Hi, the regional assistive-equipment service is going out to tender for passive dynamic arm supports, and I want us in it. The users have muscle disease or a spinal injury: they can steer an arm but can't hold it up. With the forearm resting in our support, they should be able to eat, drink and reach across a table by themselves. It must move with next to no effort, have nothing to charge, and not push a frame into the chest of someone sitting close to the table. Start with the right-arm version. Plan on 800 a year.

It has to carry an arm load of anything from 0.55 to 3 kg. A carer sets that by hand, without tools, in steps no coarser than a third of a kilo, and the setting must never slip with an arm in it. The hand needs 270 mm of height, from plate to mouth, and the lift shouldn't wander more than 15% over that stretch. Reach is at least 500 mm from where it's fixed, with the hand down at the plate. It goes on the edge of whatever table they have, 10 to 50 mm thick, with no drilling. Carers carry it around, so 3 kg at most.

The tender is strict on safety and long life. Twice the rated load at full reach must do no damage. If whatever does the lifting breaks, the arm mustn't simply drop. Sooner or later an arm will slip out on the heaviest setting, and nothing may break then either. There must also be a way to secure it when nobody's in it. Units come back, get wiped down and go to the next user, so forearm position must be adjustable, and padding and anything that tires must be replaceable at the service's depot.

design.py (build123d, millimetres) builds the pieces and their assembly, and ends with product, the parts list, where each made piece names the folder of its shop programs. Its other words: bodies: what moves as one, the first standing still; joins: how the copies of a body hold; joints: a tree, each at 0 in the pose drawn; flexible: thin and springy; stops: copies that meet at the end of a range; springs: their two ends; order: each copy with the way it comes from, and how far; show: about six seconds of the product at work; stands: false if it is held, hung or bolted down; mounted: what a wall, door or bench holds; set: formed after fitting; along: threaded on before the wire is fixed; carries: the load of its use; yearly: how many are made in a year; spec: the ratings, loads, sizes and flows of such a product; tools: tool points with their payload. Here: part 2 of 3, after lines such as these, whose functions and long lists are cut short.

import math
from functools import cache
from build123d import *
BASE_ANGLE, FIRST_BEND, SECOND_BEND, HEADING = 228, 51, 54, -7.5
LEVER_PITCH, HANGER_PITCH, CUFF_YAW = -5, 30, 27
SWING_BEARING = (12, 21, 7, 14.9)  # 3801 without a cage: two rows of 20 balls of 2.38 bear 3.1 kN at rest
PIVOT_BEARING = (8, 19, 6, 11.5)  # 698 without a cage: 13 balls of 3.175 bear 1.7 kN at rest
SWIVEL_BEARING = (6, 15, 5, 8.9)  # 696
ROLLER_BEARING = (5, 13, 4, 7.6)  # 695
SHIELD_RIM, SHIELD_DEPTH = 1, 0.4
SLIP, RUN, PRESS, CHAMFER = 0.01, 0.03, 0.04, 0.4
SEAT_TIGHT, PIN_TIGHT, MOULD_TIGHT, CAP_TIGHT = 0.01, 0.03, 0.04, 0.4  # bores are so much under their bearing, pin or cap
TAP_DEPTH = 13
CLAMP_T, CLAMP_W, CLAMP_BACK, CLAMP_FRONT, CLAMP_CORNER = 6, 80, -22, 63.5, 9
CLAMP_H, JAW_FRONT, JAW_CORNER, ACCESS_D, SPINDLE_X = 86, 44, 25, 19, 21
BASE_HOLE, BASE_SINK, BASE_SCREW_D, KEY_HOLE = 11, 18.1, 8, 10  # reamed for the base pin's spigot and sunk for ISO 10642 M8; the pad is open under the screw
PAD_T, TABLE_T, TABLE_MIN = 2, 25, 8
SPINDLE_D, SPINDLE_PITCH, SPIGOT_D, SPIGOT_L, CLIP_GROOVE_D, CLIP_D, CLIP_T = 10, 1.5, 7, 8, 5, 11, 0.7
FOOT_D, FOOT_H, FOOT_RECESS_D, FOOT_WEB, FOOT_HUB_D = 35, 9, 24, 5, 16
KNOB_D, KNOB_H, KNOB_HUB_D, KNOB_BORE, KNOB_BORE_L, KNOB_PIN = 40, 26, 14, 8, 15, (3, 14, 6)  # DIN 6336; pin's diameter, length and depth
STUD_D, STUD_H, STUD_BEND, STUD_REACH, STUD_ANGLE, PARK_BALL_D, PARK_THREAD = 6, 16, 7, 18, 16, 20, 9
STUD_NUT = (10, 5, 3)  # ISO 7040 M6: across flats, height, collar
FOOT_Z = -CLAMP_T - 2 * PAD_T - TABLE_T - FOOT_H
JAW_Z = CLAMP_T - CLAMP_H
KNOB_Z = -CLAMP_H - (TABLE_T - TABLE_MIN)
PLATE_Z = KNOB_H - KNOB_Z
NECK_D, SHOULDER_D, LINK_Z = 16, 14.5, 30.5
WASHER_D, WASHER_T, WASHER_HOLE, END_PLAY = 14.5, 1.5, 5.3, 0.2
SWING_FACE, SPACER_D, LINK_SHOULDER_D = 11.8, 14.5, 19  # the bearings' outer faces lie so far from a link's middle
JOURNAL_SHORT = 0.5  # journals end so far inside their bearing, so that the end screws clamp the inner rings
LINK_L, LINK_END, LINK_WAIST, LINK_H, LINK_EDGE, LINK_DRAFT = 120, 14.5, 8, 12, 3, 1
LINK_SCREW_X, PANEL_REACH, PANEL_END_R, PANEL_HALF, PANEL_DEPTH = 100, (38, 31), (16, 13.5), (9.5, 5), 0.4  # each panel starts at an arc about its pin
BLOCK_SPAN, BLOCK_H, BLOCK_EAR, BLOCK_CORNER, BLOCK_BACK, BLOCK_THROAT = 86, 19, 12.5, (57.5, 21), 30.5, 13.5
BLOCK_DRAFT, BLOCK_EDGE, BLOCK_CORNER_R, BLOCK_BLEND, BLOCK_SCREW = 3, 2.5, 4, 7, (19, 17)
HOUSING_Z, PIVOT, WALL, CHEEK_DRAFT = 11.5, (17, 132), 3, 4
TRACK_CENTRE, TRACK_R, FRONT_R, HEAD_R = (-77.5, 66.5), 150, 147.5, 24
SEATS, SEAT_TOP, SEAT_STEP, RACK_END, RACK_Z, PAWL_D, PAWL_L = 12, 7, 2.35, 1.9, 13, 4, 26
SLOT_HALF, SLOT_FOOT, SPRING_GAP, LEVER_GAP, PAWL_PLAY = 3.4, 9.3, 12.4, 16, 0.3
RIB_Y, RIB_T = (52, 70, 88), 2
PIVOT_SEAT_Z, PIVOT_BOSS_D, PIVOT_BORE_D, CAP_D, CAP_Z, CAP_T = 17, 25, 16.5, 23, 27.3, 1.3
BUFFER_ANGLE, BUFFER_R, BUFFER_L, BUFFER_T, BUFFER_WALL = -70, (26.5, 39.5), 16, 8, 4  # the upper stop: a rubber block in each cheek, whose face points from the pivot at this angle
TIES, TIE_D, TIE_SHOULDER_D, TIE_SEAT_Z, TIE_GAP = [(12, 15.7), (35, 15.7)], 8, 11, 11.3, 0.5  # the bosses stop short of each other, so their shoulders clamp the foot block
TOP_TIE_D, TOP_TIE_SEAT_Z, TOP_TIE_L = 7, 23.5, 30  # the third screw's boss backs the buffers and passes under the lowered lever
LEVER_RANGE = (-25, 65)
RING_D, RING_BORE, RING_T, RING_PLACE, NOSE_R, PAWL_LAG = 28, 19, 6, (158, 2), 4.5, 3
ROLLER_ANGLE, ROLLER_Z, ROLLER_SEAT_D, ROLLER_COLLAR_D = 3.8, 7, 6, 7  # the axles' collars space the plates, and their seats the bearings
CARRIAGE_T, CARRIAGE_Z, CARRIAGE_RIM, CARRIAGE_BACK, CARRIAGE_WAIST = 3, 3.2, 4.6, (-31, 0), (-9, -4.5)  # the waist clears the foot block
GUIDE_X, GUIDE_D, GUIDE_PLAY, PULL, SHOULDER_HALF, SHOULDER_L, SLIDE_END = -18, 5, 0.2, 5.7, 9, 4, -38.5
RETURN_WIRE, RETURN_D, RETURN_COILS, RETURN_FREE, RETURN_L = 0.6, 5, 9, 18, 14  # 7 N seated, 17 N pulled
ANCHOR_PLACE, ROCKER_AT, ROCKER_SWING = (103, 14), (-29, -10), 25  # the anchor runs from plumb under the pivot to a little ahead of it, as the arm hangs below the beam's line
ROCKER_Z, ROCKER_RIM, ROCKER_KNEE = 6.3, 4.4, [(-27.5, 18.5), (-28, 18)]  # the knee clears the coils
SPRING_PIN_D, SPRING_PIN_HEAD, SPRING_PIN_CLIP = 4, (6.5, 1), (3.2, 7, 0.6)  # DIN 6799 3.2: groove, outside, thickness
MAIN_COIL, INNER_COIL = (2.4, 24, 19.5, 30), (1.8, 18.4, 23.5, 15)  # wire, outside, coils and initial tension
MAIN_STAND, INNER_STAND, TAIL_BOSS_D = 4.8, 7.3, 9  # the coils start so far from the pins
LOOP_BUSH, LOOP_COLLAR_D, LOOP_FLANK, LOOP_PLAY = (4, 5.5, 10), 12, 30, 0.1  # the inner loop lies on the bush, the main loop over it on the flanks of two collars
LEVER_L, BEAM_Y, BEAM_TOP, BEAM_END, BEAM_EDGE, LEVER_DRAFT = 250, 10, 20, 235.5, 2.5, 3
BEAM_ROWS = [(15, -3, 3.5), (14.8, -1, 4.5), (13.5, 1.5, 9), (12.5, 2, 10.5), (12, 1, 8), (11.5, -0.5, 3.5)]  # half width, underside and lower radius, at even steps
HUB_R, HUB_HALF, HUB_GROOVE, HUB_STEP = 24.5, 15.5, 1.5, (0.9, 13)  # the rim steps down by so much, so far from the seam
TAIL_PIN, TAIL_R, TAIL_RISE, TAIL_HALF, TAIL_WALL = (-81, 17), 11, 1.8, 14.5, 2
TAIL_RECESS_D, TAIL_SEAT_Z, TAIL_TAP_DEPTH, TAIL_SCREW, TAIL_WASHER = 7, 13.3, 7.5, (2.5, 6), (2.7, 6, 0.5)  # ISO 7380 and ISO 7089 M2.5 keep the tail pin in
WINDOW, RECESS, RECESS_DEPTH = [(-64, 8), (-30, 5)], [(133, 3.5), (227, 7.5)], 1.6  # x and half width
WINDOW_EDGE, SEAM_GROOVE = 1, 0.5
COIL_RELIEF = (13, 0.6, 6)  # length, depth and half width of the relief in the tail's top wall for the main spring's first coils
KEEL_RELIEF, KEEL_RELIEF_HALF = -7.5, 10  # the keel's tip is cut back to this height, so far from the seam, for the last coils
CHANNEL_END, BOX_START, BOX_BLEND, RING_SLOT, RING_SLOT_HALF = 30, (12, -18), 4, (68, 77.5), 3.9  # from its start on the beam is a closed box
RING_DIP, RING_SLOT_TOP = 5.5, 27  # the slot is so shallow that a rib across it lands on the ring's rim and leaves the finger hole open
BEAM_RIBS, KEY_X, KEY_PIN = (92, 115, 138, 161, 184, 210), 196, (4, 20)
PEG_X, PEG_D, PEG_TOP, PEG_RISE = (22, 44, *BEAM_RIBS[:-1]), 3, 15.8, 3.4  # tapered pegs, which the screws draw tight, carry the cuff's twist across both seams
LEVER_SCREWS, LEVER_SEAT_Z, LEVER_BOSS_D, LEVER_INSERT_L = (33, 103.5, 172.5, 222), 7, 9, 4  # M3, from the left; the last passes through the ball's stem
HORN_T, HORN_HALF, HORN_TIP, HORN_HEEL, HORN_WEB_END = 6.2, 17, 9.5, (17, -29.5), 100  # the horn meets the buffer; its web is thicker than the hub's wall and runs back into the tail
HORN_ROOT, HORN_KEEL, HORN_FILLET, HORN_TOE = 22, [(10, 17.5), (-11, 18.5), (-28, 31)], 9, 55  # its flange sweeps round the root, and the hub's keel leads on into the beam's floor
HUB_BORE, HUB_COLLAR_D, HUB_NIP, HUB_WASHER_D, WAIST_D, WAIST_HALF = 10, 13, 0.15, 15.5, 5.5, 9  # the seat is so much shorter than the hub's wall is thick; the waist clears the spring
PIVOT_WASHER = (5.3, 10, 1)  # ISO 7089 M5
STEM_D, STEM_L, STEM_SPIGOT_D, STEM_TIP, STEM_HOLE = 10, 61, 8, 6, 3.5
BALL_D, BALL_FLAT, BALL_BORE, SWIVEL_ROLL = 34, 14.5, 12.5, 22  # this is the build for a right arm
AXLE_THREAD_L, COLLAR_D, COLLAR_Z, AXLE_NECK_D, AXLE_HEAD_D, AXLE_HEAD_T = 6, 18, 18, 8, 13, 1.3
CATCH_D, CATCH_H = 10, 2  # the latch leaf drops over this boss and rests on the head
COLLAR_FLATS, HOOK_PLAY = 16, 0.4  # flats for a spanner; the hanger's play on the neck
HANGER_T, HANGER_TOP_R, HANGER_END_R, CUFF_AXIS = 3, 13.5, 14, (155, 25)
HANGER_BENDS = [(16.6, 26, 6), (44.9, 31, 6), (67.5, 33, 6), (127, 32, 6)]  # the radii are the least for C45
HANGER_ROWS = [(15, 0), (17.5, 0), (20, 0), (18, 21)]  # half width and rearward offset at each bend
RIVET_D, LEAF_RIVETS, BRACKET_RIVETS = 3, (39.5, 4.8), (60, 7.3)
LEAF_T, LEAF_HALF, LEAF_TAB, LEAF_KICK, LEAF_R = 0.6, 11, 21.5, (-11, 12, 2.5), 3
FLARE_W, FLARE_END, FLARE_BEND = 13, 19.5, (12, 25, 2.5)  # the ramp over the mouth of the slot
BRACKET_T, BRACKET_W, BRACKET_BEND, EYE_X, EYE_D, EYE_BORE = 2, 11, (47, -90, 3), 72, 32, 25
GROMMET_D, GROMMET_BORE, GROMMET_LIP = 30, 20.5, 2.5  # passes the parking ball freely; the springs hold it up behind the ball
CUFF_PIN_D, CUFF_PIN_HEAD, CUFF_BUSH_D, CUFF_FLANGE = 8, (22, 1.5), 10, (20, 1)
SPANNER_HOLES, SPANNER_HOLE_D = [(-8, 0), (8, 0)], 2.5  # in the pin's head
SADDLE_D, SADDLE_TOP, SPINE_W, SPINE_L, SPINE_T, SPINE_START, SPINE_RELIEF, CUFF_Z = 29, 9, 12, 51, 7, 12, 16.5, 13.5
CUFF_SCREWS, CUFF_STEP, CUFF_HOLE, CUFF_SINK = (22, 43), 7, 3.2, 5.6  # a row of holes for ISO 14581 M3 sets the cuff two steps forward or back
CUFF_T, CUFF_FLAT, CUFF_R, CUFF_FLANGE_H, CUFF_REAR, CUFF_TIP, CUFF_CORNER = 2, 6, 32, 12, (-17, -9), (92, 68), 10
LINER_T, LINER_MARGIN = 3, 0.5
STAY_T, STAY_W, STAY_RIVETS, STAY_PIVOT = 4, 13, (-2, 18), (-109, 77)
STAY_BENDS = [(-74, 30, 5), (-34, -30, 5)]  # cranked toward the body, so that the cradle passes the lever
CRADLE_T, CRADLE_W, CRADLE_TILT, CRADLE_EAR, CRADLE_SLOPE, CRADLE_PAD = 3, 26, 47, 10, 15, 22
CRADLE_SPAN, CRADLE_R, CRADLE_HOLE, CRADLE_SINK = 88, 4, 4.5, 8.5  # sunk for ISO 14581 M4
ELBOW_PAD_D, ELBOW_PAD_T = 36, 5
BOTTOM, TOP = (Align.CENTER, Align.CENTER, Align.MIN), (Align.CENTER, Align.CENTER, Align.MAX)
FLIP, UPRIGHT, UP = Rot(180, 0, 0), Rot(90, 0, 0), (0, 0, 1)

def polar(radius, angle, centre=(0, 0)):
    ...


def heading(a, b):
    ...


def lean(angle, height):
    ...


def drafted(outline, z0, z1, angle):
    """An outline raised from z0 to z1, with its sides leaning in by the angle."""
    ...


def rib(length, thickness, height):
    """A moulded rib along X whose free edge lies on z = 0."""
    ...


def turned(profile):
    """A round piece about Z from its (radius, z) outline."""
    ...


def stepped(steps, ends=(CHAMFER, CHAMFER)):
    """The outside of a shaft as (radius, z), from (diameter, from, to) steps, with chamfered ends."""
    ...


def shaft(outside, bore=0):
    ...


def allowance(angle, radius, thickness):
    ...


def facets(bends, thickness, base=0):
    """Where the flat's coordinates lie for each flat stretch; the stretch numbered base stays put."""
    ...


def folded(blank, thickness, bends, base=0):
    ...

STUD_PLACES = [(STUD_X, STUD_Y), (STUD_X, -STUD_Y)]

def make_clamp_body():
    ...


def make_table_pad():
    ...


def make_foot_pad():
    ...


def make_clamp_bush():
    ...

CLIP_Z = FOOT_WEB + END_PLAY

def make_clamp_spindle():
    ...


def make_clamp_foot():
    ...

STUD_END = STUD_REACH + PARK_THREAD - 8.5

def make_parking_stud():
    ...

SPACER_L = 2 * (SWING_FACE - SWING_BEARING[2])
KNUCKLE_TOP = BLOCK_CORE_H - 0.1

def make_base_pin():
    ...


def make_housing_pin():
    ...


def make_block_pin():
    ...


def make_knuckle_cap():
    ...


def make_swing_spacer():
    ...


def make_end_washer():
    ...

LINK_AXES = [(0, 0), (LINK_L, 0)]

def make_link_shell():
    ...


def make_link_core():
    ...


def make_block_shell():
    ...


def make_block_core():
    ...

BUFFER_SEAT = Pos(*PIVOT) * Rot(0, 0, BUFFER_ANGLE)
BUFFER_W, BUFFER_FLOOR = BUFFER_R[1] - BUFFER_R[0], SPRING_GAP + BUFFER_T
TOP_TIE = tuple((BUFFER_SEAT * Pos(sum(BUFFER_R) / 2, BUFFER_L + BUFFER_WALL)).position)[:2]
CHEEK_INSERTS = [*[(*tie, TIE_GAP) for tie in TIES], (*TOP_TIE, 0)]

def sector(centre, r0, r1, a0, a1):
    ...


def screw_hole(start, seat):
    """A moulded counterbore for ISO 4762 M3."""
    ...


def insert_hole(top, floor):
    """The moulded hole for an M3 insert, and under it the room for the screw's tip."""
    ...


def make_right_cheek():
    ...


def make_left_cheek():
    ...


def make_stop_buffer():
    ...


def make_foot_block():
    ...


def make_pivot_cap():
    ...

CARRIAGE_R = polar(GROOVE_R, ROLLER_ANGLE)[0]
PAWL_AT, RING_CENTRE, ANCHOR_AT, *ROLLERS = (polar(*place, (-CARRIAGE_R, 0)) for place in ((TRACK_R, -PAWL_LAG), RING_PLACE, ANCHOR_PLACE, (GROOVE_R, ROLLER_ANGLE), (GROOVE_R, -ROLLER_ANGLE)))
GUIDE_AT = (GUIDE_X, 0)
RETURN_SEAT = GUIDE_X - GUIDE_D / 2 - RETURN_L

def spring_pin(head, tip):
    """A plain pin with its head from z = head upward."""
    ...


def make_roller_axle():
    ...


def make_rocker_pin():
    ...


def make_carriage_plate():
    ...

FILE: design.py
def rocker_blank():
    """The ends of its slot meet the guide pin."""
    radius, rest = math.dist(ROCKER_AT, GUIDE_AT), heading(ROCKER_AT, GUIDE_AT)
    width, play = SPRING_PIN_D + 2 * GUIDE_PLAY, math.degrees((GUIDE_PLAY - PRESS / 2) / radius)
    slot = CenterArc(ROCKER_AT, radius, rest + play, ROCKER_SWING - 2 * play, mode=Mode.PRIVATE)
    with BuildSketch() as blank:
        Polygon(ROCKER_AT, GUIDE_AT, ROCKER_KNEE[0], ANCHOR_AT, ROCKER_KNEE[1], align=None)
        offset(amount=ROCKER_RIM)
        SlotArc(slot, width, mode=Mode.SUBTRACT)
    return blank.sketch


def make_rocker_plate():
    with BuildPart() as plate:
        extrude(rocker_blank(), CARRIAGE_T)
        with Locations(ROCKER_AT, ANCHOR_AT):
            Hole(SPRING_PIN_D / 2)
    return plate.part


def pull_ring_blank():
    """The stem slides between the collars of the rollers' axles, which its shoulders meet when it is pulled; the slot holds the guide pin and the return spring."""
    collar = ROLLER_COLLAR_D / 2
    half, shoulder, slot = ROLLERS[0][1] - collar - GUIDE_PLAY / 2, -collar - PULL, (GUIDE_D + GUIDE_PLAY) / 2
    edge = [(PAWL_AT[0], half), (shoulder, half), (shoulder, SHOULDER_HALF), (shoulder - SHOULDER_L, SHOULDER_HALF), (SLIDE_END, half + 1)]
    with BuildSketch() as blank:
        Polygon(PAWL_AT, RING_CENTRE, (PAWL_AT[0] - NOSE_R, 0), align=None)
        offset(amount=NOSE_R)
        Polygon(*edge, *[(x, -y) for x, y in edge[::-1]], align=None)
        fillet(blank.vertices().group_by(Axis.X)[0], 2)
        with Locations(RING_CENTRE):
            Circle(RING_D / 2)
            Circle(RING_BORE / 2, mode=Mode.SUBTRACT)
        with Locations((GUIDE_X + GUIDE_PLAY, 0)):
            Circle(slot, mode=Mode.SUBTRACT)
            Rectangle(GUIDE_X + GUIDE_PLAY - RETURN_SEAT, 2 * slot, align=(Align.MAX, Align.CENTER), mode=Mode.SUBTRACT)
    return blank.sketch


def make_pull_ring():
    with BuildPart() as ring:
        extrude(pull_ring_blank(), RING_T / 2, both=True)
        with Locations(PAWL_AT):
            Hole((PAWL_D - PIN_TIGHT) / 2)
    return ring.part


def make_return_spring():
    with BuildPart() as spring:
        Cylinder(RETURN_D / 2, RETURN_L, align=BOTTOM)
        Hole(RETURN_D / 2 - RETURN_WIRE)
    return spring.part


# Lever


def beam_body(inset, x0, x1):
    """Half of the beam: a flat top, and an underside that rounds off toward the middle."""
    sections = []
    for i, (half, under, radius) in enumerate(BEAM_ROWS):
        w, top, low = half - inset, BEAM_TOP - inset * 1.2, under + inset * 1.4
        with BuildSketch(Plane.YZ.offset(x0 + (x1 - x0) * i / (len(BEAM_ROWS) - 1))) as section:
            Polygon((low, 0), (top, 0), (top - lean(LEVER_DRAFT, w), w), (low + lean(LEVER_DRAFT, w), w), align=None)
            lower, upper = section.vertices().group_by(Axis.Y)[-1].sort_by(Axis.X)
            fillet(lower, max(radius - inset, BEAM_EDGE))
            fillet(section.vertices().group_by(Axis.Y)[-1].sort_by(Axis.X)[-1], max(BEAM_EDGE - inset, 1))
        sections.append(section.sketch)
    return loft(sections, mode=Mode.PRIVATE)


TAIL_END = (TAIL_PIN[0], TAIL_PIN[1] + TAIL_RISE)
TAIL_ANGLE = math.degrees(math.atan2(BEAM_Y - 2 - TAIL_END[1], -TAIL_END[0]))


def tail_outline(inset):
    with BuildSketch() as outline:
        with Locations(Pos(*TAIL_END) * Rot(0, 0, TAIL_ANGLE) * Pos(-TAIL_END[0] / 2 - 2, 0)):
            SlotCenterToCenter(-TAIL_END[0] - 4, 2 * (TAIL_R - inset))
    return outline.sketch


def underside(x):
    row, part = divmod(x / BEAM_END * (len(BEAM_ROWS) - 1), 1)
    return BEAM_ROWS[int(row)][1] * (1 - part) + BEAM_ROWS[int(row) + 1][1] * part


PEGS = [(x, y) for x in PEG_X for y in (PEG_TOP, underside(x) + PEG_RISE)]
LEVER_INSERTS = [(x, BEAM_Y, STEM_D / 2 + 0.3 if x > KEY_X else 0) for x in LEVER_SCREWS]
TAIL_BOSS_Z = ROCKER_Z


HORN = Rot(0, 0, BUFFER_ANGLE - LEVER_PITCH - LEVER_RANGE[1])
HORN_RIM = HUB_R - HUB_STEP[0] - 0.5


def horn_front(back):
    """What lies ahead of the horn's face and the hub's keel, or of a line so far behind them."""
    face, reach = lean(LEVER_DRAFT, SPRING_GAP), 2 * BUFFER_R[1]
    with BuildSketch() as front:
        Polygon((HORN_ROOT, face), (reach, face), (reach, reach), *HORN_KEEL[::-1], align=None)
        fillet(front.vertices().sort_by_distance((0, 0))[:3], HORN_FILLET)
        if back:
            offset(amount=back)
    return front.sketch


def horn_throat():
    return HORN * drafted(horn_front(0), 0, BUFFER_FLOOR, -LEVER_DRAFT)


def horn():
    """A web that grows out of the hub's wall, and a flange that meets the buffer with the lever raised."""
    tip, root = BUFFER_R[1], PIVOT_BOSS_D / 2 + 0.5
    with BuildSketch() as web:
        Polygon((0, 0), HORN_HEEL, (tip, -HORN_TIP), (tip, HORN_T), align=None)
        add(sector((0, 0), root - 1, HORN_RIM, 0, HORN_WEB_END))
        Circle(root, mode=Mode.SUBTRACT)
    with BuildSketch() as flange:
        Polygon((0, 0), (tip, -HORN_TIP), (tip, HORN_T), polar(HORN_RIM, HORN_TOE), align=None)
        add(horn_front(HORN_T), mode=Mode.INTERSECT)
        Circle(root, mode=Mode.SUBTRACT)
    with BuildPart() as body:
        with Locations(HORN):
            add([drafted(web.sketch, 0, HORN_HALF, LEVER_DRAFT), drafted(flange.sketch, 0, BUFFER_FLOOR - 0.5, LEVER_DRAFT)])
        add(horn_throat(), mode=Mode.SUBTRACT)
    return body.part


@cache
def lever_skin(pegged):
    with BuildPart() as tail:
        extrude(tail_outline(0), TAIL_HALF, taper=LEVER_DRAFT)
        fillet(tail.edges().group_by(Axis.Z)[-1], 2)
    with BuildPart() as hub:
        rim = lambda step, z: (HUB_R - step - lean(LEVER_DRAFT, z), z)
        add(turned([(0, 0), (HUB_R, 0), rim(0, HUB_STEP[1]), rim(*HUB_STEP), rim(HUB_STEP[0], HUB_HALF), (0, HUB_HALF)]))
        fillet(hub.edges().group_by(Axis.Z)[-1], 1.2)
    with BuildPart() as skin:
        add(beam_body(0, 0, BEAM_END))
        split(bisect_by=Plane((BEAM_END - 0.1, 0, 0), z_dir=(1, 0, lean(LEVER_DRAFT, 1))), keep=Keep.BOTTOM)
        add([tail.part, hub.part - horn_throat(), horn()])
        with Locations((0, 0, SPRING_GAP)):
            Cylinder(HUB_BORE / 2, HUB_R, align=BOTTOM, mode=Mode.SUBTRACT)
        with Locations(TAIL_PIN):
            bore, recess = SPRING_PIN_D / 2, TAIL_RECESS_D / 2
            add(turned([(0, TAIL_BOSS_Z), (bore, TAIL_BOSS_Z), (bore, TAIL_SEAT_Z - 0.3), (bore + 0.3, TAIL_SEAT_Z), (recess, TAIL_SEAT_Z), (recess + 0.3, TAIL_HALF), (0, TAIL_HALF)]), mode=Mode.SUBTRACT)
        if pegged:
            with Locations(*PEGS):
                Cone(PEG_D / 2 - 0.12, (PEG_D + MOULD_TIGHT) / 2, PEG_D, align=TOP)
        else:
            with Locations(*[(x, BEAM_Y) for x in LEVER_SCREWS]):
                add(screw_hole(0, LEVER_SEAT_Z), mode=Mode.SUBTRACT)
    return skin.part


def notch(rows, y, height, radius):
    """A tapered opening in the top, which starts at the seam."""
    (x0, w0), (x1, w1) = rows
    with BuildPart() as cut:
        with BuildSketch(Plane.XZ.offset(-y)) as plan:
            Polygon((x0 - 0.3, -1), (x1 + 0.3, -1), (x1, w1), (x0, w0), align=None)
            fillet(plan.vertices().sort_by(Axis.Y)[-2:], radius)
        extrude(amount=-height)
    return cut.part


def window_rim():
    """The bevel round the window, in the tail's sloping top."""
    top = Pos(*TAIL_END) * Rot(0, 0, TAIL_ANGLE) * Pos(0, TAIL_R - WINDOW_EDGE - 0.3)
    (x0, w0), (x1, w1) = (((x - top.position.X) / math.cos(math.radians(TAIL_ANGLE)), half) for x, half in WINDOW)
    with BuildPart() as bevel:
        with BuildSketch(Plane(top * Plane.XZ.location)) as plan:
            Polygon((x0, -1), (x1, -1), (x1 - 0.3, w1 - 0.3), (x0 + 0.3, w0 - 0.3), align=None)
            fillet(plan.vertices().sort_by(Axis.Y)[-2:], 1.5)
        extrude(amount=-2 * WINDOW_EDGE, taper=-45)
    return bevel.part


def channel_outline():
    """The way for the spring through the tail and the hub, open below."""
    rear, shoulder = TAIL_PIN[0] - 2 * TAIL_R, TAIL_PIN[1] + 3
    with BuildSketch() as outline:
        add(tail_outline(TAIL_WALL))
        Circle(HUB_R - WALL)
        Polygon((rear, shoulder), (rear, -2 * HUB_R), (CHANNEL_END, -2 * HUB_R), (CHANNEL_END, 0), (0, BEAM_TOP - WALL - 0.5), (TAIL_PIN[0], shoulder), align=None)
        with Locations(BOX_START):
            Rectangle(CHANNEL_END, 2 * HUB_R, align=Align.MIN, mode=Mode.SUBTRACT)
    return outline.sketch


@cache
def lever_room(pegged):
    with BuildPart() as room:
        add(beam_body(WALL, 0, BEAM_END))
        split(bisect_by=Plane((LEVER_L - BALL_D / 2 - 2, 0, 0), z_dir=(1, 0, 0.02)), keep=Keep.BOTTOM)
        split(bisect_by=Plane((BOX_START[0] + WALL, 0, 0), z_dir=(1, 0, -0.02)))
        with BuildSketch():  # opens the floor squarely over the pull ring
            with Locations((sum(RING_SLOT) / 2, 0)):
                Rectangle(RING_SLOT_TOP, 2 * BEAM_Y)
        extrude(amount=RING_SLOT_HALF, taper=1)
        with Locations(*[Pos(x, BEAM_Y) * Rot(0, 0, 90) for x in (*BEAM_RIBS, KEY_X)]):
            add(rib(2 * BEAM_TOP, RIB_T, HUB_HALF), mode=Mode.SUBTRACT)
        add(Pos(RING_SLOT[0] + WALL / 2, BEAM_Y) * Rot(0, 0, 90) * rib(2 * BEAM_TOP, WALL, HUB_HALF), mode=Mode.SUBTRACT)
        with Locations((KEY_X, BEAM_Y)):
            Cone(KEY_PIN[0], KEY_PIN[0] + lean(1, HUB_HALF), HUB_HALF, align=BOTTOM, mode=Mode.SUBTRACT)
            Cylinder(KEY_PIN[0] / 2, KEY_PIN[1] / 2 + 0.3, align=BOTTOM)
        with Locations(*PEGS):
            Cone(0.8 * PEG_D, 0.8 * PEG_D + lean(0.7, HUB_HALF), HUB_HALF, align=BOTTOM, mode=Mode.SUBTRACT)
            if not pegged:
                Cone(PEG_D / 2, PEG_D / 2 - 0.05, PEG_D + 0.6, align=BOTTOM)
        with Locations(*[(x, BEAM_Y) for x in LEVER_SCREWS]):
            Cone(LEVER_BOSS_D / 2, LEVER_BOSS_D / 2 + lean(0.7, HUB_HALF), HUB_HALF, align=BOTTOM, mode=Mode.SUBTRACT)
        if pegged:
            add([Pos(x, y) * insert_hole(z + LEVER_INSERT_L, LEVER_SEAT_Z + 3) for x, y, z in LEVER_INSERTS])
        with Locations((LEVER_L, BEAM_Y)):
            Sphere(BALL_D / 2 + 0.3, rotation=(0, 90, 0))
            Cylinder(STEM_D / 2 + 0.02, 2 * STEM_L + 1, rotation=(0, 90, 0))
        channel = drafted(channel_outline(), 0, SPRING_GAP, 1)
        add(channel.fillet(BOX_BLEND, channel.edges().group_by(Axis.Z)[-1].sort_by_distance((BOX_START[0], 0, SPRING_GAP))[:1]))
        with BuildSketch():  # cores out the box where it follows the hub's keel
            with Locations((BOX_START[0] + WALL + 0.2, 1)):
                Polygon((0, -2 * WALL), (1, -2 * WALL), (WALL + 1.5, 0), (WALL + 1.5, BEAM_Y), (0, BEAM_Y), align=None)
        extrude(amount=SPRING_GAP - 1, taper=1)
        with BuildSketch(Pos(*TAIL_END) * Rot(0, 0, TAIL_ANGLE)):
            Rectangle(COIL_RELIEF[0], TAIL_R - TAIL_WALL + COIL_RELIEF[1], align=Align.MIN)
        extrude(amount=COIL_RELIEF[2], taper=LEVER_DRAFT)
        with BuildSketch():
            with Locations((BOX_START[0], KEEL_RELIEF)):
                Rectangle(COIL_RELIEF[0], KEEL_RELIEF_HALF, align=(Align.CENTER, Align.MAX))
        extrude(amount=KEEL_RELIEF_HALF, taper=LEVER_DRAFT)
        with Locations((*TAIL_PIN, TAIL_BOSS_Z)):
            Cone(TAIL_BOSS_D / 2, TAIL_BOSS_D / 2 + lean(1, TAIL_HALF), TAIL_HALF, align=BOTTOM, mode=Mode.SUBTRACT)
        with BuildSketch():  # the pull ring's rim dips in here when the lever is lowered
            with Locations((sum(RING_SLOT) / 2, RING_DIP - RING_D / 2 - 0.5)):
                SlotCenterToCenter(RING_SLOT[1] - RING_SLOT[0], RING_D + 1)
        extrude(amount=RING_SLOT_HALF, taper=1)
        add(split(turned([(HUB_R - HUB_GROOVE, 0), (HUB_R + 1, 0), (HUB_R + 1, HUB_GROOVE + 1)]), Plane.XZ.offset(-BEAM_TOP - 0.5), Keep.BOTTOM, Mode.PRIVATE))
        add(notch(WINDOW, BEAM_TOP - 5, TAIL_R * 2, 1.5))
        add(window_rim())
        with BuildSketch(Plane.YZ.offset(BOX_START[0])):
            Polygon((BEAM_TOP - SEAM_GROOVE, 0), (BEAM_TOP + SEAM_GROOVE, 0), (BEAM_TOP + SEAM_GROOVE, 2 * SEAM_GROOVE), align=None)
        extrude(amount=BEAM_END - BOX_START[0])
        add(notch(RECESS, BEAM_TOP - RECESS_DEPTH, 2 * RECESS_DEPTH, 3))
    return room.part


def lever_half(pegged):
    with BuildPart() as half:
        add(lever_skin(pegged))
        add(lever_room(pegged), mode=Mode.SUBTRACT)
    return half.part


def make_right_lever_half():
    return lever_half(True)


def make_left_lever_half():
    with BuildPart() as half:
        mirror(lever_half(False), about=Plane.XY)
    return half.part


HUB_SEAT_Z, PIVOT_END = HUB_HALF - HUB_NIP, PIVOT_SEAT_Z + PIVOT_BEARING[2] - JOURNAL_SHORT
PIVOT_AXLE = stepped([(PIVOT_BEARING[0] - SLIP, -PIVOT_END, -HUB_SEAT_Z), (HUB_BORE + PRESS, -HUB_SEAT_Z, -SPRING_GAP), (HUB_COLLAR_D, -SPRING_GAP, SPRING_GAP),
                      (HUB_BORE + PRESS, SPRING_GAP, HUB_SEAT_Z), (PIVOT_BEARING[0] - SLIP, HUB_SEAT_Z, PIVOT_END)])
WAIST_R = (WAIST_HALF ** 2 + ((HUB_COLLAR_D - WAIST_D) / 2) ** 2) / (HUB_COLLAR_D - WAIST_D)
HUB_WASHER = stepped([(HUB_WASHER_D, HUB_HALF, PIVOT_SEAT_Z - 0.5), (PIVOT_BEARING[3] - 0.5, PIVOT_SEAT_Z - 0.5, PIVOT_SEAT_Z)], (0.2, 0.1))
STEM_SEAT = math.sqrt((BALL_D / 2) ** 2 - (STEM_SPIGOT_D / 2) ** 2)
STEM = stepped([(STEM_D, -STEM_L, -STEM_SEAT), (STEM_SPIGOT_D + PRESS, -STEM_SEAT, -STEM_TIP)])


TAIL_PIN_STEPS = spring_pin(TAIL_SEAT_Z, TAIL_SEAT_Z)
INNER_LOOP_R = (LOOP_BUSH[1] + INNER_COIL[0]) / 2
MAIN_LOOP_R = INNER_LOOP_R + (INNER_COIL[0] + MAIN_COIL[0]) / 2 + LOOP_PLAY
COLLAR_GAP = (INNER_COIL[0] + LOOP_PLAY) / 2
FLANK_FOOT = MAIN_LOOP_R - (MAIN_COIL[0] / 2 / math.cos(math.radians(LOOP_FLANK)) - COLLAR_GAP) / lean(LOOP_FLANK, 1)
LOOP_COLLAR = [(FLANK_FOOT, COLLAR_GAP), (LOOP_COLLAR_D / 2, COLLAR_GAP + lean(LOOP_FLANK, LOOP_COLLAR_D / 2 - FLANK_FOOT)),
               (LOOP_COLLAR_D / 2, ROCKER_Z - END_PLAY - 1), (LOOP_COLLAR_D / 2 - 1, ROCKER_Z - END_PLAY)]
COLLAR_BORE, COLLAR_SEAT_R = LOOP_BUSH[0] + 0.3, (LOOP_BUSH[1] - PIN_TIGHT) / 2
COLLAR_SEAT = [(COLLAR_SEAT_R + 0.3, COLLAR_GAP), (COLLAR_SEAT_R, COLLAR_GAP + 0.3), (COLLAR_SEAT_R, LOOP_BUSH[2] / 2), (COLLAR_BORE / 2, LOOP_BUSH[2] / 2)]


def make_tail_pin():
    with BuildPart() as pin:
        add(shaft(TAIL_PIN_STEPS))
        with Locations(Pos(0, 0, TAIL_PIN_STEPS[0][1]) * FLIP):
            Hole(TAIL_SCREW[0] / 2, TAIL_TAP_DEPTH)  # M2.5
    return pin.part


def make_loop_collar():
    """It is pressed onto the bush until the floor of its seat meets the bush's end."""
    with BuildPart() as collar:
        add(shaft(LOOP_COLLAR, COLLAR_BORE))
        add(turned([(0, COLLAR_GAP), *COLLAR_SEAT, (0, LOOP_BUSH[2] / 2)]), mode=Mode.SUBTRACT)
    return collar.part


def make_pivot_axle():
    with BuildPart() as axle:
        add(shaft(PIVOT_AXLE))
        Torus(WAIST_D / 2 + WAIST_R, WAIST_R, mode=Mode.SUBTRACT)
        with Locations(Pos(0, 0, PIVOT_END), FLIP * Pos(0, 0, PIVOT_END)):
            Hole(2.5, TAP_DEPTH)  # M5
    return axle.part


def make_hub_washer():
    with BuildPart() as washer:
        add(shaft(HUB_WASHER))
        Hole(PIVOT_BEARING[0] / 2 + 0.1, 2 * CAP_Z)
    return washer.part


def make_ball_stem():
    with BuildPart() as stem:
        add(shaft(STEM))
        with Locations((0, 0, KEY_X - LEVER_L)):
            Cylinder((KEY_PIN[0] - PIN_TIGHT) / 2, 2 * STEM_D, rotation=(0, 90, 0), mode=Mode.SUBTRACT)
        with Locations((0, 0, LEVER_SCREWS[-1] - LEVER_L)):
            Cylinder(STEM_HOLE / 2, 2 * STEM_D, rotation=(0, 90, 0), mode=Mode.SUBTRACT)
    return stem.part


# Swivel

BALL_SEAT_Z = BALL_FLAT - SWIVEL_BEARING[2]
AXLE_STEP, NECK_END = 2 - BALL_FLAT, COLLAR_Z + HANGER_T + HOOK_PLAY - 0.1
HEAD_TOP = NECK_END + AXLE_HEAD_T
AXLE = stepped([(5, -BALL_FLAT - AXLE_THREAD_L, AXLE_STEP), (SWIVEL_BEARING[0] - SLIP, AXLE_STEP, BALL_FLAT), (8.5, BALL_FLAT, BALL_FLAT + 1),
                (COLLAR_D, BALL_FLAT + 1, COLLAR_Z), (AXLE_NECK_D - 0.05, COLLAR_Z, NECK_END), (AXLE_HEAD_D, NECK_END, HEAD_TOP), (CATCH_D, HEAD_TOP, HEAD_TOP + CATCH_H)], (0.5, 0.6))
SWIVEL_SPACER = stepped([(8.5, -BALL_SEAT_Z, BALL_SEAT_Z)], (0.2, 0.2))


BALL_SEAT_R = (SWIVEL_BEARING[1] - SEAT_TIGHT) / 2
BALL_BORE_STEPS = [(BALL_BORE / 2, BALL_SEAT_Z), (BALL_SEAT_R, BALL_SEAT_Z), (BALL_SEAT_R, BALL_FLAT - CHAMFER), (BALL_SEAT_R + CHAMFER, BALL_FLAT)]

def make_swivel_ball():
    with BuildPart() as ball:
        Sphere(BALL_D / 2)
        for side in (Location(), FLIP):
            add(side * turned([(0, 0), (BALL_BORE / 2, 0), *BALL_BORE_STEPS, (BALL_D, BALL_FLAT), (BALL_D, BALL_D), (0, BALL_D)]), mode=Mode.SUBTRACT)
        Cylinder(STEM_SPIGOT_D / 2, BALL_D, rotation=(-90, 0, 0), align=BOTTOM, mode=Mode.SUBTRACT)
    return ball.part


def make_swivel_axle():
    with BuildPart() as axle:
        add(shaft(AXLE))  # M5 at its outer end
        with GridLocations(0, COLLAR_FLATS + COLLAR_D, 1, 2):
            Box(COLLAR_D, COLLAR_D, COLLAR_Z + 1, align=BOTTOM, mode=Mode.SUBTRACT)
    return axle.part


def make_swivel_spacer():
    with BuildPart() as spacer:
        add(shaft(SWIVEL_SPACER))
        Hole(SWIVEL_BEARING[0] / 2 + 0.1)
    return spacer.part


# Hanger

HANGER_FACETS = facets(HANGER_BENDS, HANGER_T)
LEAF_RIVET_PLACES = [HANGER_FACETS[1] * Pos(LEAF_RIVETS[0], side * LEAF_RIVETS[1]) for side in (1, -1)]
BRACKET_RIVET_PLACES = [HANGER_FACETS[2] * Pos(BRACKET_RIVETS[0], side * BRACKET_RIVETS[1]) for side in (1, -1)]
RIVET_HOLE = RIVET_D + 0.1


def hanger_blank():
    with BuildSketch() as blank:
        with BuildLine():
            for side in (1, -1):
                edge = [(x + way * 2.3, offset_ + side * half) for (x, _, _), (half, offset_) in zip(HANGER_BENDS, HANGER_ROWS) for way in (-1, 1)]
                Polyline((0, side * HANGER_TOP_R), *edge, (CUFF_AXIS[0], CUFF_AXIS[1] + side * HANGER_END_R))
            CenterArc((0, 0), HANGER_TOP_R, 90, 180)
            CenterArc(CUFF_AXIS, HANGER_END_R, -90, 180)
        make_face()
        with Locations((0, HANGER_TOP_R)):  # slot that hooks over the axle's neck
            SlotCenterToCenter(2 * HANGER_TOP_R, AXLE_NECK_D + HOOK_PLAY, rotation=90, mode=Mode.SUBTRACT)
        with Locations(CUFF_AXIS):
            Circle(WASHER_HOLE / 2, mode=Mode.SUBTRACT)
    return blank.sketch


def make_hanger():
    with BuildPart() as hanger:
        add(folded(hanger_blank(), HANGER_T, HANGER_BENDS))
        with Locations(*LEAF_RIVET_PLACES, *BRACKET_RIVET_PLACES):
            Hole(RIVET_HOLE / 2, HANGER_T + 1)
    return hanger.part


# The leaf is riveted beyond the hanger's first bend, and its free end lies level on the axle's head
_x, _angle, _radius = HANGER_BENDS[0]
LEAF_Z = HEAD_TOP - COLLAR_Z
LEAF_ROOT = _x + (allowance(_angle, LEAF_R, LEAF_T) - allowance(_angle, _radius, HANGER_T)) / 2 + lean(_angle / 2, _radius - LEAF_R - LEAF_T) + lean(90 - _angle, LEAF_Z - HANGER_T)
LEAF_BENDS = [LEAF_KICK, (LEAF_ROOT, _angle, LEAF_R)]
LEAF_RIVET_X = ((Pos(0, 0, LEAF_Z) * facets(LEAF_BENDS, LEAF_T, base=1)[2]).inverse() * LEAF_RIVET_PLACES[0] * Pos(0, 0, HANGER_T)).position.X


def leaf_outline():
    with BuildSketch() as outline:
        with Locations((LEAF_HALF - LEAF_TAB, 0)):
            Circle(LEAF_HALF)
            Rectangle(LEAF_RIVET_X + 3.4 + LEAF_TAB - LEAF_HALF, 2 * LEAF_HALF, align=(Align.MIN, Align.CENTER))
        fillet(outline.vertices().group_by(Axis.X)[-1], 2)
        Circle((CATCH_D + HOOK_PLAY) / 2, mode=Mode.SUBTRACT)
        with Locations((LEAF_RIVET_X, LEAF_RIVETS[1]), (LEAF_RIVET_X, -LEAF_RIVETS[1])):
            Circle(RIVET_HOLE / 2, mode=Mode.SUBTRACT)
    return outline.sketch


def flare_outline():
    """Its x is the leaf's y."""
    with BuildSketch() as outline:
        with Locations((LEAF_HALF, 0)):
            Rectangle(FLARE_END - LEAF_HALF, FLARE_W, align=(Align.MIN, Align.CENTER))
        fillet(outline.vertices().group_by(Axis.X)[-1], 3)
    return outline.sketch


def leaf_blank():
    with BuildSketch() as blank:
        add([leaf_outline(), Rot(0, 0, 90) * flare_outline()])
    return blank.sketch


def make_latch_leaf():
    with BuildPart() as leaf:
        add(folded(leaf_outline(), LEAF_T, LEAF_BENDS, base=1))
        add(Rot(0, 0, 90) * folded(flare_outline(), LEAF_T, [FLARE_BEND]))
    return leaf.part


def bracket_blank():
    with BuildSketch() as blank:
        with Locations((EYE_X / 2 - BRACKET_RIVETS[1] / 2, 0)):
            SlotCenterToCenter(EYE_X + BRACKET_RIVETS[1], BRACKET_W)
        with Locations((EYE_X, 0)):
            Circle(EYE_D / 2)
        fillet(blank.vertices().filter_by(lambda v: BRACKET_BEND[0] < v.X < EYE_X - 1), 3)
        with Locations((EYE_X, 0)):
            Circle(EYE_BORE / 2, mode=Mode.SUBTRACT)
        with Locations((BRACKET_RIVETS[1], 0), (-BRACKET_RIVETS[1], 0)):
            Circle(RIVET_HOLE / 2, mode=Mode.SUBTRACT)
    return blank.sketch


def make_ring_bracket():
    with BuildPart() as bracket:
        add(folded(bracket_blank(), BRACKET_T, [BRACKET_BEND]))
    return bracket.part


# Cuff

CUFF_PIN_L = SADDLE_TOP + END_PLAY
CUFF_PIN = stepped([(CUFF_PIN_HEAD[0], -CUFF_PIN_L - CUFF_PIN_HEAD[1], -CUFF_PIN_L), (CUFF_PIN_D - 0.12, -CUFF_PIN_L, 0)], (CHAMFER, 0.3))
CUFF_BUSH = stepped([(CUFF_FLANGE[0], 0, CUFF_FLANGE[1]), (CUFF_BUSH_D + PRESS, CUFF_FLANGE[1], SADDLE_TOP + 0.1)], (0.2, CHAMFER))


def make_cuff_pin():
    with BuildPart() as pin:
        add(shaft(CUFF_PIN))
        Hole(2.5)  # M5
        with Locations(*SPANNER_HOLES):
            Hole(SPANNER_HOLE_D / 2)
    return pin.part


def make_cuff_bush():
    with BuildPart() as bush:
        add(shaft(CUFF_BUSH))
        Hole(CUFF_PIN_D / 2)
    return bush.part


def saddle_outline():
    with BuildSketch() as outline:
        Circle(SADDLE_D / 2)
        with Locations((0, (SPINE_L - SPINE_W / 2) / 2)):
            SlotCenterToCenter(SPINE_L - SPINE_W / 2, SPINE_W, rotation=90)
        fillet(outline.vertices().filter_by(lambda v: 1 < v.Y < SADDLE_D / 2), 10)
    return outline.sketch


def make_cuff_saddle():
    with BuildPart() as saddle:
        extrude(Pos(0, 0, CUFF_FLANGE[1]) * saddle_outline(), CUFF_Z - CUFF_FLANGE[1])
        with Locations((0, SPINE_START, SADDLE_TOP)):
            Box(2 * SADDLE_D, 2 * SADDLE_D, CUFF_Z, align=(Align.CENTER, Align.MAX, Align.MIN), mode=Mode.SUBTRACT)
        with Locations((0, SPINE_RELIEF, CUFF_Z - SPINE_T)):
            Box(2 * SADDLE_D, SPINE_L, CUFF_Z, align=(Align.CENTER, Align.MIN, Align.MAX), mode=Mode.SUBTRACT)
        Hole(CUFF_BUSH_D / 2)
        with Locations(*[(0, y) for y in CUFF_SCREWS]):
            Hole(1.5)  # M3
    return saddle.part


def trough(radius, thickness):
    """The two rolled sides of the cuff or its liner, and the flat's x where they end."""
    arc = allowance(90, radius, thickness)
    return [(side * (CUFF_FLAT + arc / 2), 90, radius) for side in (-1, 1)], CUFF_FLAT + arc


CUFF_BENDS, CUFF_ROLL_END = trough(CUFF_R, CUFF_T)
LINER_BENDS, LINER_ROLL_END = trough(CUFF_R - LINER_T, LINER_T)
CUFF_HALF = CUFF_FLAT + CUFF_R + CUFF_T
CUFF_HOLES = range(CUFF_SCREWS[0] - 2 * CUFF_STEP, CUFF_SCREWS[1] + 3 * CUFF_STEP, CUFF_STEP)
STAY_Z = CUFF_Z + CUFF_T + CUFF_R + CUFF_FLANGE_H / 2


def trough_outline(half, margin):
    with BuildSketch() as outline:
        with BuildLine():
            ends = [ThreePointArc((-half, top + way), (0, middle + way), (half, top + way)) for (middle, top), way in ((CUFF_REAR, margin), (CUFF_TIP, -margin))]
            Line(ends[0] @ 0, ends[1] @ 0)
            Line(ends[0] @ 1, ends[1] @ 1)
        make_face()
        fillet(outline.vertices(), CUFF_CORNER - margin)
    return outline.sketch


def cuff_blank():
    with BuildSketch() as blank:
        add(trough_outline(CUFF_ROLL_END + CUFF_FLANGE_H, 0))
        with Locations(*[(-CUFF_ROLL_END - CUFF_FLANGE_H / 2, y) for y in STAY_RIVETS]):
            Circle(RIVET_HOLE / 2, mode=Mode.SUBTRACT)
    return blank.sketch


def make_cuff():
    with BuildPart() as cuff:
        add(folded(cuff_blank(), CUFF_T, CUFF_BENDS, base=1))
        with Locations(*[(0, y, CUFF_T) for y in CUFF_HOLES]):
            CounterSinkHole(CUFF_HOLE / 2, CUFF_SINK / 2, CUFF_T, 90)
    return cuff.part


def liner_blank():
    return trough_outline(LINER_ROLL_END + CUFF_FLANGE_H - LINER_MARGIN, LINER_MARGIN)


def make_cuff_liner():
    with BuildPart() as liner:
        add(folded(liner_blank(), LINER_T, LINER_BENDS, base=1))
    return liner.part


def stay_blank():
    """Its riveted end is drawn in the cuff's y and z."""
    knee = (CUFF_REAR[0] - STAY_W, STAY_Z)
    with BuildSketch() as blank:
        with BuildLine() as spine:
            FilletPolyline((STAY_RIVETS[1], STAY_Z), knee, STAY_PIVOT, radius=4 * STAY_W)
        SlotArc(spine.wire(), STAY_W)
        with Locations(*[(y, STAY_Z) for y in STAY_RIVETS]):
            Circle(RIVET_HOLE / 2, mode=Mode.SUBTRACT)
        with Locations(STAY_PIVOT):
            Circle(CRADLE_HOLE / 2, mode=Mode.SUBTRACT)
    return blank.sketch


def make_elbow_stay():
    with BuildPart() as stay:
        add(folded(stay_blank(), STAY_T, STAY_BENDS, base=2))
    return stay.part


# The cradle's flat runs from its screw, behind the elbow, to the pad
CRADLE_LOSS = 2 * (CRADLE_R + CRADLE_T) * math.tan(math.radians(22.5)) - allowance(45, CRADLE_R, CRADLE_T)
CRADLE_RUNS = [CRADLE_EAR - CRADLE_LOSS / 2, CRADLE_SLOPE * math.sqrt(2) - CRADLE_LOSS, CRADLE_SPAN - 2 * CRADLE_SLOPE - CRADLE_LOSS, CRADLE_SLOPE * math.sqrt(2) - CRADLE_LOSS]
CRADLE_BENDS = [(sum(CRADLE_RUNS[:i + 1]), 45, CRADLE_R) for i in range(4)]
PAD_X = CRADLE_BENDS[-1][0] + CRADLE_PAD


def cradle_blank():
    with BuildSketch() as blank:
        with Locations((PAD_X / 2, 0)):
            SlotCenterToCenter(PAD_X, CRADLE_W)
        with Locations((PAD_X, 0)):
            Circle(ELBOW_PAD_D / 2)
        fillet(blank.vertices().filter_by(lambda v: CRADLE_BENDS[-1][0] < v.X < PAD_X - 1), 10)
    return blank.sketch


def make_elbow_cradle():
    with BuildPart() as cradle:
        add(folded(cradle_blank(), CRADLE_T, CRADLE_BENDS))
        with Locations((0, 0, CRADLE_T)):
            CounterSinkHole(CRADLE_HOLE / 2, CRADLE_SINK / 2, CRADLE_T, 90)
    return cradle.part


def elbow_pad_blank():
    with BuildSketch() as blank:
        Circle(ELBOW_PAD_D / 2)
    return blank.sketch


def make_elbow_pad():
    with BuildPart() as pad:
        extrude(elbow_pad_blank(), ELBOW_PAD_T)
    return pad.part


# Where everything stands

CLAMP = Pos(0, 0, PLATE_Z)
SPINDLE_AXIS = CLAMP * Pos(SPINDLE_X, 0)
STUD = CLAMP * Pos(*STUD_PLACES[0]) * Rot(0, 0, STUD_ANGLE)
LINK_1 = CLAMP * Pos(0, 0, LINK_Z) * Rot(0, 0, BASE_ANGLE)
BLOCK = LINK_1 * Pos(LINK_L, 0) * Rot(0, 0, -FIRST_BEND) * Pos(BLOCK_SPAN / 2, 0)
LINK_2 = BLOCK * Pos(BLOCK_SPAN / 2, 0) * Rot(0, 0, -SECOND_BEND)
SWINGS = [link * Pos(*axis) for link in (LINK_1, LINK_2) for axis in LINK_AXES]
HOUSING = Pos(SWINGS[3].position) * Pos(0, 0, HOUSING_Z) * Rot(0, 0, HEADING) * UPRIGHT
HUB = HOUSING * Pos(*PIVOT)
LEVER = HUB * Rot(0, 0, LEVER_PITCH)
TRACK = HOUSING * Pos(*TRACK_CENTRE)
CARRIAGE = TRACK * Rot(0, 0, SEAT_TOP + PAWL_LAG) * Pos(CARRIAGE_R, 0)
TIP = LEVER * Pos(LEVER_L, BEAM_Y)
BALL = TIP * Plane((0, 0, 0), (0, -1, 0), (0, 0, -1)).location * Rot(0, SWIVEL_ROLL, 0)
SWIVEL = BALL * Rot(0, 0, -HANGER_PITCH)
HANGER = SWIVEL * Pos(0, 0, COLLAR_Z)
BRACKET = HANGER * HANGER_FACETS[2] * Pos(BRACKET_RIVETS[0], 0, HANGER_T) * Rot(0, 0, -90)
EYE = BRACKET * facets([BRACKET_BEND], BRACKET_T)[1] * Pos(EYE_X, 0, BRACKET_T / 2)
CUFF_SEAT = HANGER * HANGER_FACETS[4] * Pos(*CUFF_AXIS, HANGER_T)
CUFF = CUFF_SEAT * Rot(0, 0, CUFF_YAW - 180)
STAY = CUFF * Plane.YZ.offset(-CUFF_HALF - STAY_T).location
CRADLE = STAY * facets(STAY_BENDS, STAY_T, base=2)[0] * Pos(*STAY_PIVOT, STAY_T) * Rot(0, 0, -90 - CRADLE_TILT)
ELBOW_PAD = CRADLE * facets(CRADLE_BENDS, CRADLE_T)[4] * Pos(PAD_X, 0, CRADLE_T)

LOOP_SEATS = [LEVER * Pos(*TAIL_PIN), CARRIAGE * Pos(*ANCHOR_AT)]
SPRING_SPAN = LOOP_SEATS[1].position - LOOP_SEATS[0].position


def way(place, x=0, y=0, z=1):
    return (place * Pos(x, y, z)).position - place.position


def spring_lengths(coil, loop_r, stand):
    """Over the outside of the loops: to the pin, as fitted, and wound shut."""
    reach = loop_r + coil[0] / 2
    return reach, SPRING_SPAN.length + 2 * reach, 2 * (reach + stand) + (coil[2] + 0.5) * coil[0]


MAIN_SPRING, INNER_SPRING = (MAIN_COIL, MAIN_LOOP_R, MAIN_STAND), (INNER_COIL, INNER_LOOP_R, INNER_STAND)
MAIN_REACH, MAIN_L, MAIN_FREE = spring_lengths(*MAIN_SPRING)
INNER_REACH, INNER_L, INNER_FREE = spring_lengths(*INNER_SPRING)
SPRING_AXIS = Plane(LOOP_SEATS[0].position, SPRING_SPAN.cross(way(HOUSING)), SPRING_SPAN).location
MAIN_PLACE, INNER_PLACE = SPRING_AXIS * Pos(0, 0, -MAIN_REACH), SPRING_AXIS * Pos(0, 0, -INNER_REACH)


def extension_spring(coil, loop_r, stand, hand):
    (wire, outside, *_), (reach, length, _) = coil, spring_lengths(coil, loop_r, stand)
    start, bend = reach + stand, 1.5 * wire
    level = start + wire / 2 + 0.03
    with BuildPart() as hook:
        with BuildLine() as path:
            leg = Line((loop_r, 0, level - bend), (loop_r, 0, reach))
            ThreePointArc(leg @ 1, (0, 0, wire / 2), (-loop_r, 0, reach))
            Line((-loop_r, 0, reach), (-loop_r, 0, reach + wire))
            rise = TangentArc(leg @ 0, (loop_r, hand * bend, level), tangent=UP)
            TangentArc(rise @ 1, (*polar((outside - wire) / 2, hand * 130), level), tangent=(0, hand, 0))
        with BuildSketch(Plane((-loop_r, 0, reach + wire), x_dir=(-1, 0, 0))):
            Circle(wire / 2 - 0.02)
        sweep(path=path.wire())
    with BuildPart() as spring:
        with BuildSketch(Plane.XY.offset(start)):
            Circle(outside / 2)
            Circle(outside / 2 - wire, mode=Mode.SUBTRACT)
        extrude(amount=length - 2 * start)
        side = Rot(0, 0, 90 - 90 * hand)  # the two springs' loops open to opposite sides
        with Locations(side, side * Pos(0, 0, length) * FLIP):
            add(hook.part)
    return spring.part


def make_main_spring():
    return extension_spring(*MAIN_SPRING, 1)


def make_inner_spring():
    return extension_spring(*INNER_SPRING, -1)


# Bought parts


def socket_screw(head, d, length, key):
    """head: its (radius, z) outline from the shank outward and up."""
    top = head[-1][1]
    with BuildPart() as screw:
        add(turned([(0, -length), (0.4 * d, -length), (d / 2, 0.1 * d - length), *head, (0, top)]))
        with BuildSketch(Plane.XY.offset(top)):
            RegularPolygon(key / 2, 6, major_radius=False)
        extrude(amount=-0.4 * d, mode=Mode.SUBTRACT)
    return screw.part


def button_screw(d, length, key):
    return socket_screw([(d / 2, 0), (0.95 * d, 0), (0.95 * d, 0.08 * d), (0.83 * d, 0.28 * d), (0.63 * d, 0.45 * d), (0.4 * d, 0.55 * d)], d, length, key)


def sunk_screw(d, length, key, head_d=None):
    r = (head_d or 2.24 * d) / 2
    return socket_screw([(d / 2, d / 2 - r), (r, 0)], d, length, key)


def cap_screw(d, length, key):
    return socket_screw([(d / 2, 0), (2.75, 0), (2.75, d - 0.3), (2.45, d)], d, length, key)


def nut(d, flats, height, collar=0):
    with BuildPart() as body:
        with BuildSketch():
            RegularPolygon(flats / 2, 6, major_radius=False)
        extrude(amount=height)
        add(shaft(stepped([(1.16 * flats, 0, height)], (0.08 * flats, 0.08 * flats))), mode=Mode.INTERSECT)
        if collar:
            with Locations((0, 0, height)):
                Cone(0.47 * flats, 0.4 * flats, collar, align=BOTTOM)
        Hole(d / 2)
    return body.part


def ring(inside, outside, height, align=BOTTOM):
    with BuildPart() as body:
        Cylinder(outside / 2, height, align=align)
        Hole(inside / 2)
    return body.part


def bearing(size, sunk=False):
    """Inner and outer ring; sunk: the shields lie below the rings' faces."""
    bore, outside, width, split_d = size
    rim, edge = stepped([(outside, 0, width)], (0.3, 0.3)), outside / 2 - SHIELD_RIM
    if sunk:
        rim = [(edge, SHIELD_DEPTH), (edge, 0), *rim, (edge, width), (edge, width - SHIELD_DEPTH)]
    return ring(bore, split_d, width), shaft(rim, split_d + 0.2)


def dowel(d, length):
    return shaft(stepped([(d, 0, length)], (0.1 * d, 0.1 * d)))


def blind_rivet(grip):
    r = RIVET_D / 2
    return turned([(0, 0), (0.8, 0), (0.8, 0.9), (1.8, 0.8), (2 * r, 0.25), (2 * r, 0), (r, 0), (r, -grip), (2.3, -grip), (2.3, -grip - 1), (r, -grip - 1.6), (0, -grip - 1.6)])


def e_clip(groove, outside, thickness):
    with BuildPart() as clip:
        with BuildSketch():
            Circle(outside / 2)
            Circle(groove / 2, mode=Mode.SUBTRACT)
            Polygon((0, 0.3 * groove), (0, -0.3 * groove), (1.2 * groove, -0.7 * groove), (1.2 * groove, 0.7 * groove), align=None, mode=Mode.SUBTRACT)
        extrude(amount=thickness)
    return clip.part


def star_knob():
    with BuildPart() as knob:
        with BuildSketch(Plane.XY.offset(-KNOB_H)) as star:
            Circle(KNOB_D / 2)
            with PolarLocations(0.56 * KNOB_D, 7):
                Circle(0.15 * KNOB_D, mode=Mode.SUBTRACT)
            fillet(star.vertices(), 2.2)
        extrude(amount=KNOB_H / 2)
        fillet(knob.edges().group_by(Axis.Z)[0] + knob.edges().group_by(Axis.Z)[-1], 2)
        Cylinder(KNOB_HUB_D / 2, KNOB_H / 2, align=TOP)
        Hole(KNOB_BORE / 2, KNOB_BORE_L)
        with Locations((0, 0, -KNOB_PIN[2])):
            Cylinder(KNOB_PIN[0] / 2, KNOB_D, rotation=(90, 0, 0), mode=Mode.SUBTRACT)
    return knob.part


def ball_knob():
    with BuildPart() as knob:
        with Locations((0, 0, STUD_REACH - STUD_END + PARK_THREAD)):
            Sphere(PARK_BALL_D / 2)
        split(bisect_by=Plane.XY)
        Cylinder(STUD_D / 2, PARK_THREAD, align=BOTTOM, mode=Mode.SUBTRACT)
    return knob.part


def hole_plug():
    return turned([(0, -5), (2.6, -5), (STUD_D / 2, -4), (STUD_D / 2, 0), (5, 0), (4.8, 0.7), (3.5, 1.4), (1.8, 1.8), (0, 1.9)])


def grommet():
    half, lip = BRACKET_T / 2, BRACKET_T / 2 + GROMMET_LIP
    with BuildPart() as body:
        Cylinder(GROMMET_D / 2, 2 * lip)
        Hole(GROMMET_BORE / 2)
        fillet(body.edges().filter_by(GeomType.CIRCLE), 1.5)
        add(Pos(0, 0, -half) * ring(EYE_BORE, EYE_D, BRACKET_T), mode=Mode.SUBTRACT)
    return body.part


if __name__ == "__main__":
    link_core, link_shell, block_shell = make_link_core(), make_link_shell(), make_block_shell()
    swing_spacer, end_washer, block_pin, knuckle_cap = make_swing_spacer(), make_end_washer(), make_block_pin(), make_knuckle_cap()
    pivot_cap, hub_washer, buffer, carriage_plate = make_pivot_cap(), make_hub_washer(), make_stop_buffer(), make_carriage_plate()
    swing_inner, swing_outer = bearing(SWING_BEARING, sunk=True)
    pivot_inner, pivot_outer = bearing(PIVOT_BEARING)
    swivel_inner, swivel_outer = bearing(SWIVEL_BEARING)
    roller_inner, roller_outer = bearing(ROLLER_BEARING)
    shell_screw, knuckle_screw, cuff_screw = sunk_screw(5, 10, 3), sunk_screw(5, 16, 3), sunk_screw(3, 8, 2, CUFF_SINK - 0.1)
    end_screw, tie_screw, pivot_washer = button_screw(5, 10, 3), cap_screw(3, 16, 2.5), ring(*PIVOT_WASHER)
    insert, lever_insert, loop_bush = ring(3, 4, 6, TOP), ring(3, 4, LEVER_INSERT_L, TOP), ring(*LOOP_BUSH)
    roller_axle, rocker_plate, rocker_pin, rocker_clip, loop_collar = make_roller_axle(), make_rocker_plate(), make_rocker_pin(), e_clip(*SPRING_PIN_CLIP), make_loop_collar()
    leaf_rivet, bracket_rivet, stay_rivet = blind_rivet(HANGER_T + LEAF_T), blind_rivet(HANGER_T + BRACKET_T), blind_rivet(CUFF_T + STAY_T)
    SIDES = (Location(), FLIP)
    swing_seats = [swing * side * Pos(0, 0, SPACER_L / 2) for swing in SWINGS for side in SIDES]
    roller_seats = [CARRIAGE * Pos(*roller) * side * Pos(0, 0, ROLLER_Z) for side in SIDES for roller in ROLLERS]
    block_sides = [BLOCK, BLOCK * Rot(0, 180, 0)]
    assembly = Compound(children=[
        CLAMP * make_clamp_body(),  # Clamp body-1
        CLAMP * Pos(0, 0, -CLAMP_T - PAD_T) * make_table_pad(),  # Table pad-1
        SPINDLE_AXIS * Pos(0, 0, JAW_Z) * make_clamp_bush(),  # Clamp bush-1
        SPINDLE_AXIS * Pos(0, 0, FOOT_Z) * make_clamp_spindle(),  # Clamp spindle-1
        SPINDLE_AXIS * Pos(0, 0, FOOT_Z) * make_clamp_foot(),  # Clamp foot-1
        SPINDLE_AXIS * Pos(0, 0, FOOT_Z + CLIP_Z + 0.05) * e_clip(CLIP_GROOVE_D, CLIP_D, CLIP_T),  # Foot clip-1
        SPINDLE_AXIS * Pos(0, 0, FOOT_Z + FOOT_H) * make_foot_pad(),  # Foot pad-1
        SPINDLE_AXIS * Pos(0, 0, KNOB_Z) * star_knob(),  # Star knob-1
        SPINDLE_AXIS * Pos(0, KNOB_PIN[1] / 2, KNOB_Z - KNOB_PIN[2]) * UPRIGHT * dowel(*KNOB_PIN[:2]),  # Knob pin-1
        CLAMP * make_base_pin(),  # Base pin-1
        CLAMP * Pos(0, 0, -CLAMP_T + 0.09) * FLIP * sunk_screw(BASE_SCREW_D, 16, 5),  # Base screw-1
        STUD * make_parking_stud(),  # Parking stud-1
        STUD * nut(STUD_D, *STUD_NUT),  # Stud nut-1
        STUD * Pos(STUD_END - PARK_THREAD, 0, STUD_H) * Rot(0, 90, 0) * ball_knob(),  # Parking ball-1
        CLAMP * Pos(*STUD_PLACES[1]) * hole_plug(),  # Hole plug-1
        *[link * link_core for link in (LINK_1, LINK_2)],  # Link core
        *[link * side * link_shell for link in (LINK_1, LINK_2) for side in SIDES],  # Link shell
        *[link * side * Pos(LINK_SCREW_X, 0, LINK_H - PANEL_DEPTH - 0.1) * shell_screw for link in (LINK_1, LINK_2) for side in SIDES],  # Shell screw
        *[seat * swing_inner for seat in swing_seats],  # Swing bearing inner
        *[seat * swing_outer for seat in swing_seats],  # Swing bearing outer
        *[swing * Pos(0, 0, -SPACER_L / 2) * swing_spacer for swing in SWINGS],  # Swing spacer
        *[end * Pos(0, 0, SWING_FACE) * end_washer for end in (SWINGS[0], SWINGS[3] * FLIP)],  # End washer
        *[end * Pos(0, 0, SWING_FACE + WASHER_T) * end_screw for end in (SWINGS[0], SWINGS[3] * FLIP)],  # End screw
        BLOCK * make_block_core(),  # Block core-1
        *[side * block_shell for side in block_sides],  # Block shell
        *[side * Pos(*BLOCK_SCREW, BLOCK_H - 0.1) * shell_screw for side in block_sides],  # Shell screw
        *[swing * block_pin for swing in SWINGS[1:3]],  # Block pin
        *[swing * FLIP * knuckle_cap for swing in SWINGS[1:3]],  # Knuckle cap
        *[swing * FLIP * Pos(0, 0, KNUCKLE_TOP - 0.1) * knuckle_screw for swing in SWINGS[1:3]],  # Knuckle screw
        SWINGS[3] * Pos(0, 0, SWING_FACE) * FLIP * make_housing_pin(),  # Housing pin-1
        HOUSING * make_foot_block(),  # Foot block-1
        HOUSING * make_right_cheek(),  # Right cheek-1
        HOUSING * make_left_cheek(),  # Left cheek-1
        *[HOUSING * Pos(*place) * FLIP * insert for place in CHEEK_INSERTS],  # Cheek insert
        *[HOUSING * Pos(*tie, -TIE_SEAT_Z) * FLIP * tie_screw for tie in TIES],  # Cheek screw
        HOUSING * Pos(*TOP_TIE, -TOP_TIE_SEAT_Z) * FLIP * cap_screw(3, TOP_TIE_L, 2.5),  # Top screw-1
        *[HOUSING * BUFFER_SEAT * Pos(0, 0, z) * buffer for z in (SPRING_GAP, -BUFFER_FLOOR)],  # Stop buffer
        *[HUB * side * Pos(0, 0, PIVOT_SEAT_Z) * pivot_inner for side in SIDES],  # Pivot bearing inner
        *[HUB * side * Pos(0, 0, PIVOT_SEAT_Z) * pivot_outer for side in SIDES],  # Pivot bearing outer
